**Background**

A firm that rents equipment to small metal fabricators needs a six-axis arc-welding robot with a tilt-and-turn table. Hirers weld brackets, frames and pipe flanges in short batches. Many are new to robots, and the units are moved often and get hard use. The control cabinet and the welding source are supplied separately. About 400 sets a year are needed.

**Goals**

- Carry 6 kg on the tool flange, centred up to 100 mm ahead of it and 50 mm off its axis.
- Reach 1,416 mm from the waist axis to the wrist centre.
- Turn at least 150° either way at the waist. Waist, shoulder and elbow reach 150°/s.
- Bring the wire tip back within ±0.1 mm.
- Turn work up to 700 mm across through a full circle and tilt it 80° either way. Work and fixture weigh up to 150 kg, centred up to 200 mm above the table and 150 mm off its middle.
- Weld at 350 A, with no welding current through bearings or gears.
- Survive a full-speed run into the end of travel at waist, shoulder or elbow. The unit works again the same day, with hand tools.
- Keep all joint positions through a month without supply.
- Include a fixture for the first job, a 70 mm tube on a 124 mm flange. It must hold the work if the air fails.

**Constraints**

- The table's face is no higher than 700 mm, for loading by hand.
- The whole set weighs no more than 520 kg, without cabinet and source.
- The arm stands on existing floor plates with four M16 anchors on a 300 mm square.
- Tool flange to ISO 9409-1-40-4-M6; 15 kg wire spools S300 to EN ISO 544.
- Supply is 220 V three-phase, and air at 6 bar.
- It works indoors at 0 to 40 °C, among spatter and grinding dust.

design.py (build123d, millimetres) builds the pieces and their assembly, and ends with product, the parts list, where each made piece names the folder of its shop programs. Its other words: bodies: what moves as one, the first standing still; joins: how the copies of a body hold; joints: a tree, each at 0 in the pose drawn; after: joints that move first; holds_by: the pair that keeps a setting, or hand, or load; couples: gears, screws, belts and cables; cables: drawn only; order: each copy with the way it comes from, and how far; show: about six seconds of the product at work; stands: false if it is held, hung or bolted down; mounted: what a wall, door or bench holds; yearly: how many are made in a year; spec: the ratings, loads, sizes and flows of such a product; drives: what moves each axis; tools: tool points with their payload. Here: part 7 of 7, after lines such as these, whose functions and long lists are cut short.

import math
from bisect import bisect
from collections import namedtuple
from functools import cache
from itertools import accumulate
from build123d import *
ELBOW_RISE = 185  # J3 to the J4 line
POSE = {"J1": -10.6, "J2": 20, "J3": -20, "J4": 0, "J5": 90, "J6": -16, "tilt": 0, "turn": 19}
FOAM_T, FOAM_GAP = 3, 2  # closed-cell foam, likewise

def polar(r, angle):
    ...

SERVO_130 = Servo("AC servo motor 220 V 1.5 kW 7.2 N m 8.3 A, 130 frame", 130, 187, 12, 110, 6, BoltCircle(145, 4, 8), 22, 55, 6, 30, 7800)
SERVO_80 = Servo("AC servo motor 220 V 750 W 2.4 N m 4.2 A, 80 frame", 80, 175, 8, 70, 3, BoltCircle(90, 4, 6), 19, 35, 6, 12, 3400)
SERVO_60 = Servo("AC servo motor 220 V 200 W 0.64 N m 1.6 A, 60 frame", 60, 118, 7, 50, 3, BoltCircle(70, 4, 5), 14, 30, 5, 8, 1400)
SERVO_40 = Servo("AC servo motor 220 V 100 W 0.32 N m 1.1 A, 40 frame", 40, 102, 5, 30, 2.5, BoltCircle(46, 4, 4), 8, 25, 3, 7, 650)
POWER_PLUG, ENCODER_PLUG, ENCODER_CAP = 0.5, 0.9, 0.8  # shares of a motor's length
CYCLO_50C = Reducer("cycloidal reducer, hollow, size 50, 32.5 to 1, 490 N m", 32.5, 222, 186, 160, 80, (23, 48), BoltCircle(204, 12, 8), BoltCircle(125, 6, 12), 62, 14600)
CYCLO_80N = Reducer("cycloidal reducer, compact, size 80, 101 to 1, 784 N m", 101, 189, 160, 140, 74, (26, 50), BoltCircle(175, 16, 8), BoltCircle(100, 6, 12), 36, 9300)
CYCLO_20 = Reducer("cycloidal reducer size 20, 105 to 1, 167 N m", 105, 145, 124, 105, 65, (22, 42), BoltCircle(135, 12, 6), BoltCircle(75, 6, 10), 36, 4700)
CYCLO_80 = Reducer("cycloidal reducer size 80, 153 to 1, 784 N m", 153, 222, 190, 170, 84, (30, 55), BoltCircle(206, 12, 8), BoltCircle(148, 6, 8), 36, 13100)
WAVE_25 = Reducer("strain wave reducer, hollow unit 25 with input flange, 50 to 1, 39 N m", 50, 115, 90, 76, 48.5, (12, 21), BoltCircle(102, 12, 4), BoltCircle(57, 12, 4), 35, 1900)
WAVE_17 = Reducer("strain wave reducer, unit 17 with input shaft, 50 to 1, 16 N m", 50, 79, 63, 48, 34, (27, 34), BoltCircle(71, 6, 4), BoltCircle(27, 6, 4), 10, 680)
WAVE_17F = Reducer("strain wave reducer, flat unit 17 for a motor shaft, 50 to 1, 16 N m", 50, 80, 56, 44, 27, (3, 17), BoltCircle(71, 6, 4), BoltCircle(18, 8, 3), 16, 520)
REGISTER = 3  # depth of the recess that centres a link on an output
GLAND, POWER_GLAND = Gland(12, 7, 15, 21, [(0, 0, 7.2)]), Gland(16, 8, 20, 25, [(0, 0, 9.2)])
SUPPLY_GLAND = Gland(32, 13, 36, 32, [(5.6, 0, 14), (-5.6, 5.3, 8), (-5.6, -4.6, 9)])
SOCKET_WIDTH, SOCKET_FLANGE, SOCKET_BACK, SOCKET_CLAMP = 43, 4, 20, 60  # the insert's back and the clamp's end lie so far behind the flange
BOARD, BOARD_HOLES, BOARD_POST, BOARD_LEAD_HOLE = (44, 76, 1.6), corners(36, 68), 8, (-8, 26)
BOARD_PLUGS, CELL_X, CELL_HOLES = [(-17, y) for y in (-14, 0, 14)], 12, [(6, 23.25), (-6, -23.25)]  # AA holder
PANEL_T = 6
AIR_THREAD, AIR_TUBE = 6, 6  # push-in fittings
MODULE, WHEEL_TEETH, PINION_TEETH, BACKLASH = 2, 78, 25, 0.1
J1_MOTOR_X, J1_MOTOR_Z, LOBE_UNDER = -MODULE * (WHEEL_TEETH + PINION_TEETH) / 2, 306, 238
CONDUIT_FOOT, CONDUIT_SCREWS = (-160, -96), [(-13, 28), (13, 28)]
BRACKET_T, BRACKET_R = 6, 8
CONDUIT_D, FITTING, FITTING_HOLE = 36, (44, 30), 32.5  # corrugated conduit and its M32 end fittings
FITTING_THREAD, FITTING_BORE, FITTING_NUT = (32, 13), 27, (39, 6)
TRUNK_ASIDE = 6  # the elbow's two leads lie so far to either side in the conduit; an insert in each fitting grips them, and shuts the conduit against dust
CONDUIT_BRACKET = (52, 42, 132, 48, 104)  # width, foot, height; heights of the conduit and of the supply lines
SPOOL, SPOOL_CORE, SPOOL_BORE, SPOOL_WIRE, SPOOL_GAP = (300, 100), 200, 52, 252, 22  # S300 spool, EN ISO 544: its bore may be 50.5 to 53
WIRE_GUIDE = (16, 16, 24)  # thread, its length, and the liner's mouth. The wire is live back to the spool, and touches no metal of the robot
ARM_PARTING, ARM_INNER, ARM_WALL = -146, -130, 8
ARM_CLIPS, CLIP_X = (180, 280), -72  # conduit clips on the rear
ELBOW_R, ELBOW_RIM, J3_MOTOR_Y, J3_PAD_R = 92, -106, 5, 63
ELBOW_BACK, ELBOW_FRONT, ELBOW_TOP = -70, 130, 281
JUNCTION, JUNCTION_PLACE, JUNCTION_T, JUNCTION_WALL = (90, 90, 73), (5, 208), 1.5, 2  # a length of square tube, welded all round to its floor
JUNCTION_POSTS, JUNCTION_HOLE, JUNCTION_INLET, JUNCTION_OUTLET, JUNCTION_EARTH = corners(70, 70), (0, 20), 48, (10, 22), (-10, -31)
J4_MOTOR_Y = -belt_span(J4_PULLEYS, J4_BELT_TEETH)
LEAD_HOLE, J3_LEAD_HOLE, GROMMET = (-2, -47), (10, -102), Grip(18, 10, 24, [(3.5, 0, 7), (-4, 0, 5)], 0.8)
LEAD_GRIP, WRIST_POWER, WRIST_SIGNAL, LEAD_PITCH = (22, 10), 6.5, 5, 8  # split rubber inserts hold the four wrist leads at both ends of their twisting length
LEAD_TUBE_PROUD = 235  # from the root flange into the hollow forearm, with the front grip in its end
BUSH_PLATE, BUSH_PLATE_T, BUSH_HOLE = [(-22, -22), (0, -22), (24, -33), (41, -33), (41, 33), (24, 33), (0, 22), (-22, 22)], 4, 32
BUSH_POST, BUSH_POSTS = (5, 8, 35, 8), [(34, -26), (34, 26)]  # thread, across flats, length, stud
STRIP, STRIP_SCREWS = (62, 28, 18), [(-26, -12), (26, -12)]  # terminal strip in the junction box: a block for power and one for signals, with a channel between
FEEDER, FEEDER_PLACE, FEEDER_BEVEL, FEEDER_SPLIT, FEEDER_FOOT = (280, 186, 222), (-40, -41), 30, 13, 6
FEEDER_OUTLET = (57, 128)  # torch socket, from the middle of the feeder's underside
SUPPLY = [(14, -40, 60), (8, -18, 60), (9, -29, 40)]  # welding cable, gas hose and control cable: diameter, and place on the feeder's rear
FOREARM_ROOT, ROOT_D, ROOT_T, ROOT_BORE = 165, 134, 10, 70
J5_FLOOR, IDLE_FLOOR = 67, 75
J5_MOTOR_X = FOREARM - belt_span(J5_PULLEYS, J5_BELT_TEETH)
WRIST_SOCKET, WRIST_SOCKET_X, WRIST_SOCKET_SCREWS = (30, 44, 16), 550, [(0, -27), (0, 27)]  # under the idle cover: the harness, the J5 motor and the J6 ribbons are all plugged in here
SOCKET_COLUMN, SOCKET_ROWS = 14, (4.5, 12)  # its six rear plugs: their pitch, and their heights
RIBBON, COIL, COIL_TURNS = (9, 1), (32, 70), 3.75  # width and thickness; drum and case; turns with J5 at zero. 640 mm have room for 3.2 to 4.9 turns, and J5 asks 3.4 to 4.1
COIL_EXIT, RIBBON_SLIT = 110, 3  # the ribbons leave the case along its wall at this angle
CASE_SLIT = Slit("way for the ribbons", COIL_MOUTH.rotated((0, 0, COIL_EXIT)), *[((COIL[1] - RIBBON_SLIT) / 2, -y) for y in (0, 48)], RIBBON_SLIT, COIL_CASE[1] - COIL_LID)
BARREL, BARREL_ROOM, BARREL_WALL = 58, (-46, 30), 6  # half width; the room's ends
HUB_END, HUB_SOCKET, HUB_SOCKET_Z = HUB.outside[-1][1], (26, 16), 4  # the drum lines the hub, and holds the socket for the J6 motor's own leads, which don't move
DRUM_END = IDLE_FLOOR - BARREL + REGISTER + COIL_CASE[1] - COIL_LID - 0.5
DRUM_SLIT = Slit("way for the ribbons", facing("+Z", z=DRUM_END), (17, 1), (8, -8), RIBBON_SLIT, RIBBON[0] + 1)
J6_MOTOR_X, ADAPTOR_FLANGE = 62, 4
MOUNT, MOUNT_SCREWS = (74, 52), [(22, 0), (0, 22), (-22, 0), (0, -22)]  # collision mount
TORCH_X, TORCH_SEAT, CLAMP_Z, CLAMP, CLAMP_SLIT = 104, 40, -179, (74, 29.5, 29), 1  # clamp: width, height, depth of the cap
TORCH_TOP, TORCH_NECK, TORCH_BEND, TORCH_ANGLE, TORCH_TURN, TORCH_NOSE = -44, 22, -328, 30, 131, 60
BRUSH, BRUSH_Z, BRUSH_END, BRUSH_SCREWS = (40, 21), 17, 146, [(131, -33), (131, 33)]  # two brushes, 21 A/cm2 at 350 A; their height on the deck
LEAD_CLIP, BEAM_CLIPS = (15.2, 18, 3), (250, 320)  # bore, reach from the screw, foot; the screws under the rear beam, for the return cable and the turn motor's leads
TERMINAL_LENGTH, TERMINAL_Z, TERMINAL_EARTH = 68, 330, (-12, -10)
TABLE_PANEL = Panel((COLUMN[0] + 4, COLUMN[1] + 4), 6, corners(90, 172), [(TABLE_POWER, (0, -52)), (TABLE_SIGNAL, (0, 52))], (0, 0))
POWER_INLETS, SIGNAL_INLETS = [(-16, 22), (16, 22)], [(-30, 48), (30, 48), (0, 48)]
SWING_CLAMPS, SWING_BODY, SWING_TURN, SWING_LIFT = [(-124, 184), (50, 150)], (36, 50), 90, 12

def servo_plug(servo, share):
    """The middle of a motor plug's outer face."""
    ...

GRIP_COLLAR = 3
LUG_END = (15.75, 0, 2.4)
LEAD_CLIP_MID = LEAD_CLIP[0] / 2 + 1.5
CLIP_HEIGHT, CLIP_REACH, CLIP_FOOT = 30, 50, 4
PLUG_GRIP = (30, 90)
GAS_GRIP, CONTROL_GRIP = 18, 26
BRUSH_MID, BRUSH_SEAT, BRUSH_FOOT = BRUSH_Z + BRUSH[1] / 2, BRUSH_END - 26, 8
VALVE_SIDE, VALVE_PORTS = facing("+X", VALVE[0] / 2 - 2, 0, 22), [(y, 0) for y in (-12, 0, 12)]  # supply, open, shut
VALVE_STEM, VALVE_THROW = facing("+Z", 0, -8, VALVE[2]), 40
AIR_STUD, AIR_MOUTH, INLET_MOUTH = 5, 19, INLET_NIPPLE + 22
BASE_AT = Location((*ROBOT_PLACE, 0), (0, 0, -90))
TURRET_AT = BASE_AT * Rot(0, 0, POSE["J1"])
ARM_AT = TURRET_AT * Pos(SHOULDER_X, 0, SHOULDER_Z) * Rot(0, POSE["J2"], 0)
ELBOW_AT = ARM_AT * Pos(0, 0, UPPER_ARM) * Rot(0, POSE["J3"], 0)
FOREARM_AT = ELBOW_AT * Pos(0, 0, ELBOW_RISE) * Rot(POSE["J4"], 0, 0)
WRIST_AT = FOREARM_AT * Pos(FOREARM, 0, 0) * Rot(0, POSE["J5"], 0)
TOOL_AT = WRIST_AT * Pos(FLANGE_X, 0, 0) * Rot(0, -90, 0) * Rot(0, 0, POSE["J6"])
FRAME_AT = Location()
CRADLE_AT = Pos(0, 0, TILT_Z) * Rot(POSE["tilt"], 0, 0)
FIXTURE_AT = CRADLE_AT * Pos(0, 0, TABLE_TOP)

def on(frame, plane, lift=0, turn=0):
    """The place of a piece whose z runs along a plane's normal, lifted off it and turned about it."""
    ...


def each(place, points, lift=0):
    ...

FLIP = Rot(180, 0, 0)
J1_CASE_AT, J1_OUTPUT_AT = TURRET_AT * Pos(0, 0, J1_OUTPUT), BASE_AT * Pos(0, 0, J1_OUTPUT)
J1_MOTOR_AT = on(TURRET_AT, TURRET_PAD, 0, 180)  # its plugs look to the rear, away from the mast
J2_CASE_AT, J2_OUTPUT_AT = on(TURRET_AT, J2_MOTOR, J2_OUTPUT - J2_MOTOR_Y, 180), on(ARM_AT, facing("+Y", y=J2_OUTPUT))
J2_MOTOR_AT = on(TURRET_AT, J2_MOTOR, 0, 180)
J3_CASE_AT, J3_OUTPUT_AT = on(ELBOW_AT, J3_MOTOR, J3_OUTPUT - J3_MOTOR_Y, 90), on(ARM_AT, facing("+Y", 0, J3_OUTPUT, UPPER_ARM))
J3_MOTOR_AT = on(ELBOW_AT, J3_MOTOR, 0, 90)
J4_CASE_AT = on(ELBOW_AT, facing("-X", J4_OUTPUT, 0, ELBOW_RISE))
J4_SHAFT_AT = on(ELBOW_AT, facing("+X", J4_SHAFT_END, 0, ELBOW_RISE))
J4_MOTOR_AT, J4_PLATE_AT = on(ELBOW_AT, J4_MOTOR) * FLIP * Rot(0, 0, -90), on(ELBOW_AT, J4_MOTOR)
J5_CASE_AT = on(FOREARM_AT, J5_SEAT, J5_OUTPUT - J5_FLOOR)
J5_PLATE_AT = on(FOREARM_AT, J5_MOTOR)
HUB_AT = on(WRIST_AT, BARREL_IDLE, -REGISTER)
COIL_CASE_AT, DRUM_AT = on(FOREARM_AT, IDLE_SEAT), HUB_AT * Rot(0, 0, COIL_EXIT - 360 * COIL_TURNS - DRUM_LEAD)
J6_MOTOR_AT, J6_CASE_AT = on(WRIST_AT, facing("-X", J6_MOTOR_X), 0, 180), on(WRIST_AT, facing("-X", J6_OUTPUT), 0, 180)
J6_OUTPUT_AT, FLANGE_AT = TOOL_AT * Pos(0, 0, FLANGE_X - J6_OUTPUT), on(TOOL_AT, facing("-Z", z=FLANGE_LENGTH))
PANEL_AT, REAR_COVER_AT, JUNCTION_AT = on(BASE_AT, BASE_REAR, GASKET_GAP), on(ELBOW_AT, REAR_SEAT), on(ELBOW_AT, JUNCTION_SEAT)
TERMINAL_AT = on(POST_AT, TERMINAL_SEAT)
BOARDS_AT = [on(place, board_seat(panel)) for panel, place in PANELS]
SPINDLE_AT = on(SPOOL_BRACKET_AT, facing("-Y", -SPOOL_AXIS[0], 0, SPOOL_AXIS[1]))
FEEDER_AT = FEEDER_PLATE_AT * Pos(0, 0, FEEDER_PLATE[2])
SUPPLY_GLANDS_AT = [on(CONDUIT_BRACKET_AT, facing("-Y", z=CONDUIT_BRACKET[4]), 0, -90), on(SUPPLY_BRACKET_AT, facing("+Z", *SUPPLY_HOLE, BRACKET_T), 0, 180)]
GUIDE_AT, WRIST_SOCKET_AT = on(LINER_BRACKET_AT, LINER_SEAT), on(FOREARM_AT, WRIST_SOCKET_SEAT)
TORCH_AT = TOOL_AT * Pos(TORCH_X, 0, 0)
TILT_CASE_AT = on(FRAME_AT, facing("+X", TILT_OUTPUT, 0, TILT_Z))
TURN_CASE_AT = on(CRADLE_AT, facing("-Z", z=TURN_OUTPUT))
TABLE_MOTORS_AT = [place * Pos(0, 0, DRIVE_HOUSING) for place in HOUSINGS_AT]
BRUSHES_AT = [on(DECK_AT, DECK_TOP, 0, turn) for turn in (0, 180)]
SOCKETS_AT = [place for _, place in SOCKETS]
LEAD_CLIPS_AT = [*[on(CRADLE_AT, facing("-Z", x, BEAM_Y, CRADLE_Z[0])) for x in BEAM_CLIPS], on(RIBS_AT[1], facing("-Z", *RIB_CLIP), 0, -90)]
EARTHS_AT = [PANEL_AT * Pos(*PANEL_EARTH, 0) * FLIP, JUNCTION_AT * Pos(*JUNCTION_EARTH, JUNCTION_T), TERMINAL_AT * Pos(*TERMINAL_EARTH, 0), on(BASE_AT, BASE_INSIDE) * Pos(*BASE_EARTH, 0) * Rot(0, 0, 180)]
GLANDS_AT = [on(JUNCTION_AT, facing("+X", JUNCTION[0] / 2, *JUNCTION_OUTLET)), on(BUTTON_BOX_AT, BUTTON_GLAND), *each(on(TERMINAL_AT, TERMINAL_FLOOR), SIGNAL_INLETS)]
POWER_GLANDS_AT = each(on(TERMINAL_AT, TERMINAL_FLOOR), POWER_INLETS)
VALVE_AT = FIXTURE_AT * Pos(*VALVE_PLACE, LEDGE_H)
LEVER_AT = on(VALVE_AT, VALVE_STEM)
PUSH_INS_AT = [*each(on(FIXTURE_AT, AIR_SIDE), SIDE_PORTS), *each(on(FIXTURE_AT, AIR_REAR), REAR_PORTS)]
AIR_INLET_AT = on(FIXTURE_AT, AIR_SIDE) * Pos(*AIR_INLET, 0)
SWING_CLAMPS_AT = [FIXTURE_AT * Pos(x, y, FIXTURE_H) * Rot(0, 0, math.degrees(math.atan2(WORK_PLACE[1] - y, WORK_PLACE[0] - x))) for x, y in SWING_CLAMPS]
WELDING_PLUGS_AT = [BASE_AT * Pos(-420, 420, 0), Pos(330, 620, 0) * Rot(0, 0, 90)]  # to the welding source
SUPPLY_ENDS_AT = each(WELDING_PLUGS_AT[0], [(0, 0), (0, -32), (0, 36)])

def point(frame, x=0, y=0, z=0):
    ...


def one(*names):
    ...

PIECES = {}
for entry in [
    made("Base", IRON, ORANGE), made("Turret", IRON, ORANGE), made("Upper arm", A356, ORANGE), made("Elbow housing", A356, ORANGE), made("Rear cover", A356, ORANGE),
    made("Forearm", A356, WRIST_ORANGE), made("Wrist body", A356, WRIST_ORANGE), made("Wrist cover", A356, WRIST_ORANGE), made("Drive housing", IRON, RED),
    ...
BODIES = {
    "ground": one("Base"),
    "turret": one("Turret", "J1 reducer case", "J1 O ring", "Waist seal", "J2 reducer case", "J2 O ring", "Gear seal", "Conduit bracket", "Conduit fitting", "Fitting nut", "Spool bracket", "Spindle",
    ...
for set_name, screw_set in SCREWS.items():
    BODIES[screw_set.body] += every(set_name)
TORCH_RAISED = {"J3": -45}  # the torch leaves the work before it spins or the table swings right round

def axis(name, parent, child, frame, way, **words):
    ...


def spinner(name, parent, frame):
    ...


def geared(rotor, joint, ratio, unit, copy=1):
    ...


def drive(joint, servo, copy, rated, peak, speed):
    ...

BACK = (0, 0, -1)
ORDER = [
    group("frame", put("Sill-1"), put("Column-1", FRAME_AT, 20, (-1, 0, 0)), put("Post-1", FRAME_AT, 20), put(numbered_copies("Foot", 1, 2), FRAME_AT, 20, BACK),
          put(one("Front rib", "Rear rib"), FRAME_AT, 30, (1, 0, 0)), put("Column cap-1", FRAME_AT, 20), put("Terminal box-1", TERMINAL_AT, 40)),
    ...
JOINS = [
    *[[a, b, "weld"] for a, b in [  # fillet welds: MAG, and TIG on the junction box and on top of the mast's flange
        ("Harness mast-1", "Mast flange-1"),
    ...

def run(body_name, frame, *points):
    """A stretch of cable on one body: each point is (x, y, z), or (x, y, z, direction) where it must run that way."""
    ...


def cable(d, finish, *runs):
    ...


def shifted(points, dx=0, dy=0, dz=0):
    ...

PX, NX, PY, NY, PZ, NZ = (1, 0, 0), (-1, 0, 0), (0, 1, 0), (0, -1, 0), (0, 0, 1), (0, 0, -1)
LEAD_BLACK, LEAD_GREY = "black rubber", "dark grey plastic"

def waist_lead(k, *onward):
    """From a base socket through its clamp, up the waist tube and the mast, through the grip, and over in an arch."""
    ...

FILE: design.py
def along_the_conduit(aside, inside):
    """From the turret's bracket in a slack loop, through the clips on the upper arm, and in a second loop to the junction box; inside: how far it starts and ends beyond each fitting's face."""
    (x, y), z, clip_y = CONDUIT_FOOT, J1_MOTOR_Z + CONDUIT_BRACKET[3], ARM_PARTING - CLIP_REACH
    box = (JUNCTION_PLACE[0] - JUNCTION[0] / 2, ELBOW_RIM - JUNCTION_INLET, JUNCTION_PLACE[1])
    foot = [(x + inside, y, z, NX), (x - 40, y, z, NX), (-300, -118, 312), (-318, -180, 222), (-240, -245, 172), (-120, -272, 190), (-28, -270, 280), (20, -250, 400), (68, -222, 510)]
    top = [(-194, -206, -160), (-240, -220, -88), (-418, -230, -12), (-462, -228, 68), (-448, -216, 160), (-374, -198, 222), (-210, -178, 222), (-132, -160, 210), (box[0] - 36, *box[1:], PX), (box[0] + inside, *box[1:], PX)]
    return (run("turret", TURRET_AT, *shifted(foot, dy=aside)) + run("upper arm", ARM_AT, *[(CLIP_X - CLIP_HEIGHT, clip_y + aside, s, PZ) for s in ARM_CLIPS])
            + run("elbow", ELBOW_AT, *shifted(top, dy=aside)))


def trunk(k, aside):
    """Down between the mast and the shoulder, and through the conduit to the terminal strip."""
    x, y, z, bend = 4 - 1.5 * aside, CONDUIT_FOOT[1] + aside, J1_MOTOR_Z + CONDUIT_BRACKET[3], 80
    return waist_lead(k, run("turret", TURRET_AT, (x, y + 8, z + bend, NZ), (x - bend, y, z, NX)), along_the_conduit(aside, FITTING_THREAD[1] + GRIP_COLLAR),
                      run("elbow", JUNCTION_AT, (22 + aside / 3, STRIP_SCREWS[0][1] - 1.5 * aside, JUNCTION_T + STRIP[2], (1, -0.35, -1.2))))


def from_the_strip(x, z):
    """From the terminal strip through the housing's wall, at (x, z) in the hole, and over the J4 motor."""
    u, w = JUNCTION_PLACE[0] + JUNCTION_HOLE[0] + x, JUNCTION_PLACE[1] + JUNCTION_HOLE[1] + z
    return run("elbow", ELBOW_AT, (u, ELBOW_RIM - 18, JUNCTION_PLACE[1] + STRIP_SCREWS[0][1] + STRIP[1] / 2, (0, 0.35, 1)), (u, ELBOW_RIM + 7, w, (0, 1, 0.1)), (u, -60, w, PY))


def round_the_shaft(x):
    return run("elbow", ELBOW_AT, (x, 0, ELBOW_RISE + 38, PY), (x, 36, ELBOW_RISE, NZ))


def j3_lead(k, finish, x, z, share):
    aside, _, d = GROMMET.leads[k]
    y, hole_x, hole_z = J3_MOTOR_Y + share * SERVO_80.length, J3_LEAD_HOLE[0] + aside, -J3_LEAD_HOLE[1]
    return cable(d, finish, from_the_strip(x, z), round_the_shaft(hole_x),
                 run("elbow", ELBOW_AT, (hole_x, -8, hole_z + 50, NY), (hole_x, -30, hole_z + 43), (hole_x, -38, hole_z + 24, NZ), (hole_x, -31, hole_z + 7), (hole_x, -12, hole_z, PY), (hole_x, 14, hole_z, PY), (-32, 56 + y / 8, 78), (-64, y - 6, 0, NZ),
                     (-36, y, -46, PX), (-14, y, -46, PX)))


def j4_lead(d, finish, x, z, share):
    plug_x, plug_z = ELBOW_BACK + share * SERVO_60.length, ELBOW_RISE - SERVO_60.frame / 2 - 4.5
    return cable(d, finish, from_the_strip(x, z), round_the_shaft((plug_x + x) / 2), run("elbow", ELBOW_AT, (plug_x, 0, plug_z, NY), (plug_x, J4_MOTOR_Y + 10.5, plug_z, NY)))


def into_the_forearm(x, z, u, v):
    """Out through the rear wall, round inside the rear cover, and through the bush along the lead tube, at (u, v) in its bore."""
    y, w, r = LEAD_HOLE[0] + u, ELBOW_RISE - LEAD_HOLE[1] + v, -LEAD_HOLE[1] / 2
    back = ELBOW_BACK - BUSH_POST[2] - BUSH_PLATE_T
    return (from_the_strip(x, z) + run("elbow", ELBOW_AT, (-40, y, w, NX), (ELBOW_BACK, y, w, NX), (back, y, w, NX), (back - r - v, (y + u) / 2, ELBOW_RISE + r, NZ), (back, u, ELBOW_RISE - v, PX))
            + run("forearm", FOREARM_AT, (FOREARM_ROOT + REGISTER + LEAD_TUBE_PROUD, u, -v, PX)))


def to_the_wrist_socket(column, row):
    """Through the window of the idle side; the upper row takes the outer way round."""
    y, z = -IDLE_FLOOR - SOCKET_ROWS[row], column * SOCKET_COLUMN
    return run("forearm", FOREARM_AT, (473 - 6 * row, -58 - 3 * row, z, (1, -1, 0)), (512, y, z, PX), (WRIST_SOCKET_X - WRIST_SOCKET[0] / 2, y, z, PX))


def wrist_lead(d, finish, x, z, column, row):
    """A power lead (column -1, the outer way round in the rear cover) or an encoder lead (column 1), from the terminal strip to the wrist socket."""
    u = LEAD_PITCH * (0.5 - row)
    return cable(d, finish, into_the_forearm(x, z, u, -column * LEAD_PITCH / 2), to_the_wrist_socket(column, row))


def j5_lead(d, finish, share, row, *way):
    """The motor's flying lead; way counts from the middle of its exit."""
    lead_exit = FOREARM_AT * Pos(J5_MOTOR_X - SERVO_40.frame / 2 - SERVO_40.plug, J5_FLOOR - share * SERVO_40.length, 0)
    return cable(d, finish, run("forearm", lead_exit, *way), to_the_wrist_socket(0, row))


def j6_ribbon(finish, side):
    """From the wrist socket through the case's slit, round the spiral and through the drum's slit to the hub socket. side: 1 is the outer of the two."""
    aside, sweep, steps = side * RIBBON[1] / 2, 360 * COIL_TURNS + POSE["J5"], 32
    outer, inner = CASE_SLIT.start[0] + aside, (COIL[0] + RIBBON_SLIT) / 2 + aside
    high = DRUM_END - DRUM_SLIT.depth / 2
    z = high - (IDLE_FLOOR - BARREL + REGISTER)
    turns = [(outer + (inner - outer) * k / steps, COIL_EXIT - sweep * k / steps) for k in range(steps + 1)]
    spiral = [(*polar(r, angle), z, (*polar(1, angle - 90), 0)) for r, angle in turns]
    return cable(RIBBON[1], finish, run("forearm", WRIST_SOCKET_AT, (WRIST_SOCKET[0] / 2, 10 + 3 * side, z, PX)), run("forearm", COIL_CASE_AT * Rot(0, 0, COIL_EXIT), (outer, 45, z, NY)),
                 run("forearm", COIL_CASE_AT, *spiral[:-2]), run("wrist", COIL_CASE_AT, *spiral[-2:]),
                 run("wrist", DRUM_AT, (15.2 + aside, -1 - aside, high, (-1, -1.1, 0)), (9 + aside, -7 - aside, high, (-1, -1, 0)), (2.5 * side - 2, -7 - 2 * aside, HUB_SOCKET_Z + HUB_SOCKET[1], NZ)))


def j6_lead(d, finish, share, side, *loop):
    """The motor's flying lead lies in a loop in the barrel, long enough to be plugged in outside the hub."""
    y = -(SERVO_40.frame + SERVO_40.plug) / 2
    return cable(d, finish, run("wrist", WRIST_AT, (J6_MOTOR_X - share * SERVO_40.length, y, 7 * side, (0, 0, side)), *loop), run("wrist", HUB_AT, (*polar(6 * side, 50), HUB_SOCKET_Z, PZ)))


def through_gland(body_name, place, size, inward, k=0):
    x, y, _ = size.leads[k]
    return run(body_name, place, *[(x, y, z, NZ if inward else PZ) for z in (-size.thread, size.top)[::-1 if inward else 1]])


def through_clip(k, aside, way):
    return run("cradle" if k < 2 else "ground", LEAD_CLIPS_AT[k], *[(LEAD_CLIP[1] + aside, way * y, LEAD_CLIP_MID, (0, way, 0)) for y in (-8, 8)])


TABLE_SOCKET_BACK = TERMINAL_LENGTH + FOAM_GAP + PANEL_T - SOCKET_BACK
TABLE_POWER_Y, TABLE_SIGNAL_Y = (y for _, (_, y) in TABLE_PANEL.sockets)


def to_the_power_socket(k):
    return through_gland("ground", POWER_GLANDS_AT[k], POWER_GLAND, True) + run("ground", TERMINAL_AT, (POWER_INLETS[k][0], TABLE_POWER_Y, TABLE_SOCKET_BACK, PZ))


def to_the_signal_socket(k):
    x = SIGNAL_INLETS[k][0]
    return through_gland("ground", GLANDS_AT[2 + k], GLAND, True) + run("ground", TERMINAL_AT, (x, -30, 40), (0.6 * x, 22, 26, PY), (0.5 * x, TABLE_SIGNAL_Y, TABLE_SOCKET_BACK, PZ))


def turn_lead(d, finish, share, aside, *onward):
    """From the turn motor to a clip on the cradle, and in a loop that is slack at either end of the tilt to a clip on the frame."""
    return cable(d, finish, plug_of("cradle", TABLE_MOTORS_AT[1], share), run("cradle", CRADLE_AT, (240 + aside, 4, -280 - 4 * aside), (328 + aside, 50, -196)), through_clip(1, aside, -1),
                 run("ground", FRAME_AT, *shifted([(356, 270, 410), (376, 390, 280), (396, 410, 110), (420, 290, 40), (462, 160, 112)], 1.4 * aside, 0, aside)), through_clip(2, aside, 1), *onward)

def battery_lead(copy, k, *onward):
    """From a plug on the board, through board and panel, to the back of the signal socket."""
    (u, v), (a, b), top = BOARD_PLUGS[k], polar(1.3, 120 * k), BOARD_POST + BOARD[2] + 7
    x, y = BOARD_LEAD_HOLE[0] + a, BOARD_LEAD_HOLE[1] + b
    return cable(2, "red plastic", run("ground", BOARDS_AT[copy], (u, v, top, PZ), ((u + x) / 2, (v + y) / 2, top + 11 - 2 * k), (x, y, top, NZ), (x, y, -PANEL_T - 2, NZ)), *onward)


def plug_of(body_name, place, share):
    return run(body_name, place, (*servo_plug(SERVO_130, share), PX))


SPARE_COIL = (136, -45, 342, 59)  # the middle and the radius of its first turn


def binding(x, y, z, r):
    """A cord, wound four times round the foot of a coil, and its loose end."""
    turns = [(x + 11 + u, y - 12 + 1.4 * k, z - r + 3 + v) for k, (u, v) in enumerate(4 * [(0, 8), (-18, -4), (0, -8), (18, 4)])]
    return [*turns, (x + 30, y + 24, z - r + 2), (x + 34, y + 70, z - r - 2), (x + 38, y + 122, z - r + 6)]


def coil(x, y, z, r, turns):
    return [(x + 1.2 * k, y + (r - k / 4) * math.sin(math.radians(60 * k)), z - (r - k / 4) * math.cos(math.radians(60 * k))) for k in range(6 * turns + 1)]


def to_the_floor(end, grip):
    return run("ground", end, (-70, 0, grip / 2 + 2), (0, 0, grip / 2, PX))


def supply_line(k, grip):
    """From the feeder's rear through a gland on the elbow, in a bight that is slack with the arm stretched out, through a gland on the turret, and round a loop on the floor that pays out as the waist turns."""
    (d, y, z), aside = SUPPLY[k], (0, 13, -13)[k]
    return cable(d, LEAD_BLACK, run("elbow", FEEDER_AT, (-FEEDER[0] / 2 - 16, y, z, NX)), through_gland("elbow", SUPPLY_GLANDS_AT[1], SUPPLY_GLAND, False, k), run("elbow", ELBOW_AT, (-310, aside - 120, 60)),
                 run("turret", TURRET_AT, *shifted([(-200, -155, 980), (-410, -175, 830), (-300, -160, 640), (-50, -125, 550), (-50, -100, 445)], dy=aside)), through_gland("turret", SUPPLY_GLANDS_AT[0], SUPPLY_GLAND, False, k),
                 run("turret", TURRET_AT, *shifted([(-350, -100, 370), (-480, -120, 200)], dy=aside)),
                 run("ground", BASE_AT, *shifted([(-700, -60, 30), (-980, 80, 12), (-1000, 320, 12), (-760, 420, 12)], 1.4 * aside, -1.4 * aside)), to_the_floor(SUPPLY_ENDS_AT[k], grip))


def earth_wire(k, body_name, *onward):
    return cable(3, "#9bb52a plastic", run(body_name, EARTHS_AT[k], (*LUG_END, PX)), *onward)


def air_tube(finish, start, *way):
    """From one port to another, round the fixture."""
    *points, end = way
    return cable(AIR_TUBE, finish, run("table", start, (0, 0, -15, PZ), (0, 0, 0, PZ)), run("table", FIXTURE_AT, *points), run("table", end, (0, 0, 0, NZ), (0, 0, -15, NZ)))


MOUTHS, VALVE_MOUTHS = [place * Pos(0, 0, AIR_MOUTH) for place in PUSH_INS_AT], each(on(VALVE_AT, VALVE_SIDE), VALVE_PORTS, 8)
AIR_RED, AIR_BLUE = "red plastic", "#2a8fe0 plastic"

# Supply, all from the controller's cabinet and the welding source, which stand apart:
#   220 V three-phase from eight servo drivers: J1, J2, tilt and turn 8.3 A (25 A peak, 1.5 mm2, on 40 A poles), J3 4.2 A (13 A peak, 1 mm2), J4 1.6 A, J5 and J6 1.1 A (0.34 mm2), on 16 A poles.
#   Each driver limits its motor's current and trips on overload; a 20 A breaker guards the supply.
#   J5 and J6 are plugged in at the wrist socket. J6 goes on through two screened high-flex ribbons of six cores each (0.25 mm2, 300 V; 3.3 A peak) to the hub socket.
#   Earth: a core in each motor's power lead, and a wire to a screw of its own in the base casting, on the base's panel, in the junction box and in the table's terminal box.
#   24 V 4 A from the drivers' brake outputs, two cores in each motor's power lead.
#   5 V 0.2 A and a serial line from each driver to its encoder; 3.6 V from Battery board-1 keeps the arm's six encoders counting, from Battery board-2 the table's two (its third line is spare).
#   24 V inputs: the start button; the stop button's two channels and the collision switch, which open the contactor ahead of the drivers.
#   Poles in use: arm power socket 36 of 42 (three phases, earth and brake for each motor), arm signal socket 32 of 42 (encoders, battery lines, collision switch),
#   table power socket 12 of 18, table signal socket 18 of 24 (encoders, battery lines, buttons); terminal strip 24 of 24 and 26 of 28.
#   Welding source: 350 A through Welding plug-1, gas through Gas coupling-1, the feeder's 24 V 3.5 A through Feeder plug-1; back through the table's hub, both brushes and Welding plug-2.
#   The wire is insulated from the robot by its plastic spool and hub, the wire guide and the liner; the table from its drive by the disc, the screws' sleeves and the dowels' bushes.
#   Air, 6 bar: inlet, valve, then for each way the right clamp's groove and on to the left clamp's; red goes under the pistons and opens them, blue shuts them. Without air their springs keep them shut.
# The six waist leads are screened PUR robot cable, rated for torsion of +-360 degrees a metre. They are laid side by side, untied and greased, and gripped untwisted with J1 on its zero mark.
CABLES = [
    waist_lead(0, run("turret", J1_MOTOR_AT, (152, 0, 150, NZ), (*servo_plug(SERVO_130, POWER_PLUG), NX))),
    waist_lead(1, run("turret", J1_MOTOR_AT, (84, -4, ENCODER_PLUG * SERVO_130.length + 14, NZ))),
    waist_lead(2, run("turret", J2_MOTOR_AT, (84, 14, POWER_PLUG * SERVO_130.length, NY))),
    waist_lead(3, run("turret", TURRET_AT, (108, 64, 562)), run("turret", J2_MOTOR_AT, (84, 14, ENCODER_PLUG * SERVO_130.length, NY))),
    trunk(4, TRUNK_ASIDE), trunk(5, -TRUNK_ASIDE),
    earth_wire(0, "ground", run("ground", PANEL_AT, (48, -3, -10), (58, -12, -30), (48, -26, -34)), run("ground", SOCKETS_AT[0], (42, 0, -SOCKET_BACK, PZ))),
    earth_wire(1, "elbow", run("elbow", JUNCTION_AT, (18, -34, 16, PZ), (10, -33, 30), (0, -26, 32), (-4, -21, JUNCTION_T + STRIP[2], NZ))),
    earth_wire(2, "ground", run("ground", TERMINAL_AT, (30, -14, 8), (42, -32, 24), (38, TABLE_POWER_Y + 6, TABLE_SOCKET_BACK, PZ))),
    earth_wire(3, "ground", run("ground", BASE_AT, (-84, -6, 133), (-108, -50, 92), (-160, -58, 84)), run("ground", SOCKETS_AT[0], (-42, 0, -SOCKET_BACK, PZ))),
    *[battery_lead(0, k, run("ground", SOCKETS_AT[1], (46, 4 * k - 8, -40, NX), (24, 4 * k - 4, -SOCKET_BACK, PZ))) for k in range(3)],
    *[battery_lead(1, k, run("ground", SOCKETS_AT[3], (3 * k - 23, -36, -26, PY), (3 * k - 22, -12, -30, PY), (3 * k - 22, -3, -SOCKET_BACK, PZ))) for k in range(2)],
    cable(CONDUIT_D, "black plastic", along_the_conduit(0, -9)),
    j3_lead(0, LEAD_BLACK, 5.5, -4, POWER_PLUG), j3_lead(1, LEAD_GREY, 0, -7.5, ENCODER_PLUG),
    j4_lead(6, LEAD_BLACK, 0, 0.5, POWER_PLUG), j4_lead(5, LEAD_GREY, 7.5, 2, ENCODER_PLUG),
    wrist_lead(WRIST_POWER, LEAD_BLACK, 3, 6.5, -1, 0), wrist_lead(WRIST_POWER, LEAD_BLACK, -4, 6.5, -1, 1),
    wrist_lead(WRIST_SIGNAL, LEAD_GREY, -7, 0.5, 1, 0), wrist_lead(WRIST_SIGNAL, LEAD_GREY, -5, -5.5, 1, 1),
    j5_lead(WRIST_POWER, LEAD_BLACK, POWER_PLUG, 1, (0, 0, 0, NX), (-21, -21, 0, NY)), j5_lead(WRIST_SIGNAL, LEAD_GREY, ENCODER_PLUG, 0, (3.5, -7, 0, NY)),
    j6_ribbon(LEAD_BLACK, 1), j6_ribbon(LEAD_GREY, -1),
    j6_lead(WRIST_POWER, LEAD_BLACK, POWER_PLUG, 1, (-29, -40, 26), (-34, -35, -27), (-13, -22, -37), (8, -24, -20)),
    j6_lead(WRIST_SIGNAL, LEAD_GREY, ENCODER_PLUG, -1, (-22, -18, -38), (9, -7, -39), (21, -19, -30)),

    # The torch's cable in its corrugated sleeve, the collision switch's lead with its spare turns and their binding, the wire in its liner, and the supply lines
    cable(38, "black plastic", run("elbow", FEEDER_AT, (FEEDER[0] / 2 + 28, *FEEDER_OUTLET, PX)), run("elbow", ELBOW_AT, (212, 28, 378), (270, 68, 300), (332, 116, 206), (400, 162, 116), (480, 199, 43)),
          run("forearm", FOREARM_AT, (570, 206, -176), (664, 170, -141)), run("tool", TOOL_AT, (46, 138, 2), (92, 90, 20), (110, 40, 14)), run("tool", TORCH_AT, (0, 0, TORCH_TOP, NZ))),
    cable(3, LEAD_BLACK, run("tool", TOOL_AT, (*polar(MOUNT[0] / 2, 50), -16, (*polar(1, 50), 0)), (48, 36, -40), (70, 28, -84), (71, -8, -104), (92, -34, -80), (TORCH_X, -25.5, TORCH_TOP - 8, (0, 0.6, 1)))),
    cable(6, "#e6ddd2 plastic", run("elbow", JUNCTION_AT, (12, STRIP_SCREWS[0][1] + STRIP[1] / 2, 14, (1, 0.7, 0.4))), through_gland("elbow", GLANDS_AT[0], GLAND, False),
          run("elbow", ELBOW_AT, (112, -112, 246), *coil(*SPARE_COIL, 3), (158, 18, 318), (160, -4, 372), (152, -48, 376), (142, -52, 412), (134, -22, 432), (122, -4, 438, (-1, 1, -0.3)))),
    cable(5, "#e6ddd2 plastic", run("elbow", ELBOW_AT, *binding(*SPARE_COIL))),
    cable(1, "bright steel", run("turret", SPINDLE_AT, (*polar(SPOOL_WIRE / 2, -81), SPOOL_GAP + SPOOL[1] / 2)), run("turret", GUIDE_AT, (0, 0, 2 - BRACKET_T, PZ), (0, 0, WIRE_GUIDE[2] - 15, PZ))),
    cable(AIR_TUBE, "black plastic", run("turret", GUIDE_AT, (0, 0, WIRE_GUIDE[2] - 15, PZ), (0, 0, WIRE_GUIDE[2], PZ)), run("turret", TURRET_AT, (-620, -60, 380), (-860, -170, 580), (-900, -190, 900)),
          run("elbow", ELBOW_AT, (-1100, -150, 180), (-700, -40, 400)), run("elbow", FEEDER_AT, (-FEEDER[0] / 2 - 14, *FEEDER_OUTLET, PX))),
    supply_line(0, PLUG_GRIP[0]), supply_line(1, GAS_GRIP), supply_line(2, CONTROL_GRIP),

    # The table's motors and buttons; the return cable, and the link between the brushes
    cable(9, LEAD_BLACK, plug_of("ground", TABLE_MOTORS_AT[0], POWER_PLUG), run("ground", FRAME_AT, (716, 150, 520), (700, 30, 300), (660, -10, 150), (580, -16, 128)), to_the_power_socket(0)),
    cable(6, LEAD_GREY, plug_of("ground", TABLE_MOTORS_AT[0], ENCODER_PLUG), run("ground", FRAME_AT, (770, 150, 520), (716, 44, 300), (660, 4, 166), (592, 0, 150)), to_the_signal_socket(2)),
    turn_lead(9, LEAD_BLACK, POWER_PLUG, -3, run("ground", FRAME_AT, (606, 124, 136), (644, 76, 128), (610, 24, 118), (548, 16, 140)), to_the_power_socket(1)),
    turn_lead(6, LEAD_GREY, ENCODER_PLUG, 4.5, run("ground", FRAME_AT, (604, 124, 146), (636, 84, 142), (614, 42, 138), (568, 31, 156)), to_the_signal_socket(1)),
    cable(7, LEAD_BLACK, run("ground", GLANDS_AT[1], (0, 0, -21, PZ), (0, 0, GLAND.top, PZ)),
          run("ground", FRAME_AT, (554, -141, 400), (580, -141, 320), (630, -122, 220), (630, -66, 150), (580, -34, 150)), to_the_signal_socket(0)),
    cable(14, LEAD_BLACK, run("cradle", BRUSHES_AT[0], (BRUSH_END, 0, BRUSH_MID, PX)), run("cradle", CRADLE_AT, (222, 4, -70), (256, 44, -144)), through_clip(0, 0, -1),
          run("ground", FRAME_AT, (272, 240, 385), (290, 300, 200), (240, 296, 46), (140, 340, 10), (140, 450, 10), (270, 490, 10)), to_the_floor(WELDING_PLUGS_AT[1], PLUG_GRIP[0])),
    cable(11, LEAD_BLACK, run("cradle", BRUSHES_AT[0], (106, BRUSH[0] / 2 + 4, BRUSH_MID, PY), *[(*polar(108, angle), BRUSH_MID - 6) for angle in (45, 90, 135)], (-106, BRUSH[0] / 2 + 4, BRUSH_MID, NY))),

    # Air tubes of the fixture
    air_tube(AIR_RED, AIR_INLET_AT * Pos(0, 0, INLET_MOUTH), (-250, 118, 40), (-282, 150, 42), (-250, 216, 14), (-150, 282, 6), (-20, 306, 6), (110, 304, 8), (186, 256, 18), (190, 180, 38), VALVE_MOUTHS[0]),
    air_tube(AIR_RED, VALVE_MOUTHS[1], (178, 190, 42), (168, 252, 36), (96, 286, 32), MOUTHS[2]),
    air_tube(AIR_BLUE, VALVE_MOUTHS[2], (170, 204, 50), (150, 256, 54), (92, 278, 54), MOUTHS[4]),
    air_tube(AIR_RED, MOUTHS[3], (8, 278, 30), (-140, 262, 22), (-226, 236, 22), (-238, 200, 28), MOUTHS[0]),
    air_tube(AIR_BLUE, MOUTHS[5], (8, 274, 50), (-130, 250, 46), (-196, 238, 50), (-212, 208, 54), MOUTHS[1])]

SEAM = [(-0.5, -5.8, 9.2, 1, -8.3, 14.6, -5, -6), (-0.8, -10.5, 16.9, 2.1, -16.2, 29.2, -10, -12), (-0.8, -14.3, 23.3, 3.2, -23.7, 43.7, -15, -18), (-0.5, -17.4, 28.9, 4.4, -31.1, 58.1, -20, -24)]
LIFTED, PARKED, APPROACH = (-2, -15, 17, 4, -21, 58, -20, -24), (30, -20, -10, 40, -132, 90, 0, 40), (-2, 10, -25, 0, 14, 2, 0, 0)
SPOOL_STEP = 36


def move(angles, seconds, **words):
    return {"move": dict(zip([*POSE, "spool"], angles)), "seconds": seconds, **words}


def clamps(opened):
    return {"move": {"valve": -VALVE_THROW * opened, "left clamp": SWING_TURN * opened, "right clamp": SWING_TURN * opened}, "seconds": 0.4}


product = {
    "name": "Six-axis arc-welding robot with tilt-and-turn table",
    "yearly": 400,
    "pieces": PIECES,
    "bodies": BODIES,
    "joins": JOINS,
    "joints": [
        axis("J1", "ground", "turret", J1_CASE_AT, (0, 0, 1)), axis("J2", "turret", "upper arm", J2_CASE_AT, (0, 0, 1)), axis("J3", "upper arm", "elbow", J3_CASE_AT, (0, 0, 1)),
        axis("J4", "elbow", "forearm", J4_CASE_AT, BACK), axis("J5", "forearm", "wrist", WRIST_AT, (0, 1, 0)), axis("J6", "wrist", "tool", J6_OUTPUT_AT, (0, 0, 1), after=TORCH_RAISED),
        axis("tilt", "ground", "cradle", TILT_CASE_AT, (0, 0, 1), after=TORCH_RAISED), axis("turn", "cradle", "table", TURN_CASE_AT, BACK, after=TORCH_RAISED),
        spinner("J1 input", "turret", J1_CASE_AT), spinner("J1 rotor", "turret", J1_MOTOR_AT), spinner("J2 rotor", "turret", J2_MOTOR_AT), spinner("J3 rotor", "elbow", J3_MOTOR_AT),
        spinner("J4 input", "elbow", J4_SHAFT_AT), spinner("J4 rotor", "elbow", J4_MOTOR_AT), spinner("J5 input", "forearm", J5_CASE_AT), spinner("J5 rotor", "forearm", J5_PLATE_AT),
        spinner("J6 rotor", "wrist", J6_MOTOR_AT), spinner("tilt rotor", "ground", TABLE_MOTORS_AT[0]), spinner("turn rotor", "cradle", TABLE_MOTORS_AT[1] * FLIP),
        spinner("spool", "turret", SPINDLE_AT) | {"holds_by": one("Spindle", "Spindle hub")},
        spinner("valve", "table", LEVER_AT) | {"range": [-VALVE_THROW, 0], "holds_by": one("Valve", "Valve lever")},
        *[spinner(name, "table", place) | {"type": "screw", "pitch": SWING_LIFT * 360 / SWING_TURN, "range": [0, SWING_TURN], "after": TORCH_RAISED, "holds_by": [f"Swing clamp-{k}", f"Clamp arm-{k}"]}
          for k, (name, place) in enumerate(zip(("left clamp", "right clamp"), SWING_CLAMPS_AT), 1)]],
    "couples": [
        geared("J1 input", "J1", -CYCLO_50C.ratio, "J1"), {"follows": "J1 rotor", "drive": "J1 input", "ratio": -WHEEL_TEETH / PINION_TEETH, "between": one("Waist pinion", "Waist wheel")},
        geared("J2 rotor", "J2", CYCLO_80N.ratio, "J2"), geared("J3 rotor", "J3", -CYCLO_20.ratio, "J3"),
        geared("J4 input", "J4", -WAVE_25.ratio, "J4"), {"follows": "J4 rotor", "drive": "J4 input", "between": one("J4 motor pulley", "J4 shaft pulley"), "belt": "J4 belt-1"},
        geared("J5 input", "J5", -WAVE_17.ratio, "J5"), {"follows": "J5 rotor", "drive": "J5 input", "between": one("J5 motor pulley", "J5 input pulley"), "belt": "J5 belt-1"},
        geared("J6 rotor", "J6", -WAVE_17F.ratio, "J6"), geared("tilt rotor", "tilt", CYCLO_80.ratio, "Table"), geared("turn rotor", "turn", CYCLO_80.ratio, "Table", 2)],
    # Motor torque x ratio x 0.8 (cycloidal) or 0.7 (strain wave), but no more than the reducer's rating; the drivers limit the current to these peaks.
    "drives": [drive("J1", SERVO_130, 1, 490, 1225, 175), drive("J2", SERVO_130, 2, 581, 1745, 175), drive("J3", SERVO_80, 1, 167, 412, 185), drive("J4", SERVO_60, 1, 33, 98, 330),
               drive("J5", SERVO_40, 1, 16, 34, 360), drive("J6", SERVO_40, 2, 11, 33, 600), drive("tilt", SERVO_130, 3, 784, 1570, 50), drive("turn", SERVO_130, 4, 784, 1570, 70)],
    "tools": [{"on": "Tool flange-1", "at": point(TOOL_AT), "payload_kg": 6}],
    "cables": CABLES,
    "order": ORDER,
    "show": [{"light": True, "seconds": 0.4}, *[move([*step, k * SPOOL_STEP], 0.6, steady=True) for k, step in enumerate(SEAM, 1)], {"light": False, "seconds": 0.1},
             move(LIFTED, 0.5), move(PARKED, 1.2), clamps(1), clamps(0), move(APPROACH, 1.2), move([0] * len(POSE), 0.6)],
    "stands": False,
    "mounted": ["Base-1", "Foot-1", "Foot-2"],
    # Arm 145 kg; feeder, spool, torch and brackets 25 kg and the positioner 290 kg are estimates.
    "spec": {"grams": 460000, "volts": 220, "watts": 3000, "mates": [["Tool flange-1", "PCD 40"]],
             "flows": [{"of": "air", "bar": 6, "in": point(PUSH_INS_AT[k], z=1), "out": point(PUSH_INS_AT[k + 1], z=1), "bore": 2} for k in (2, 4)]}}
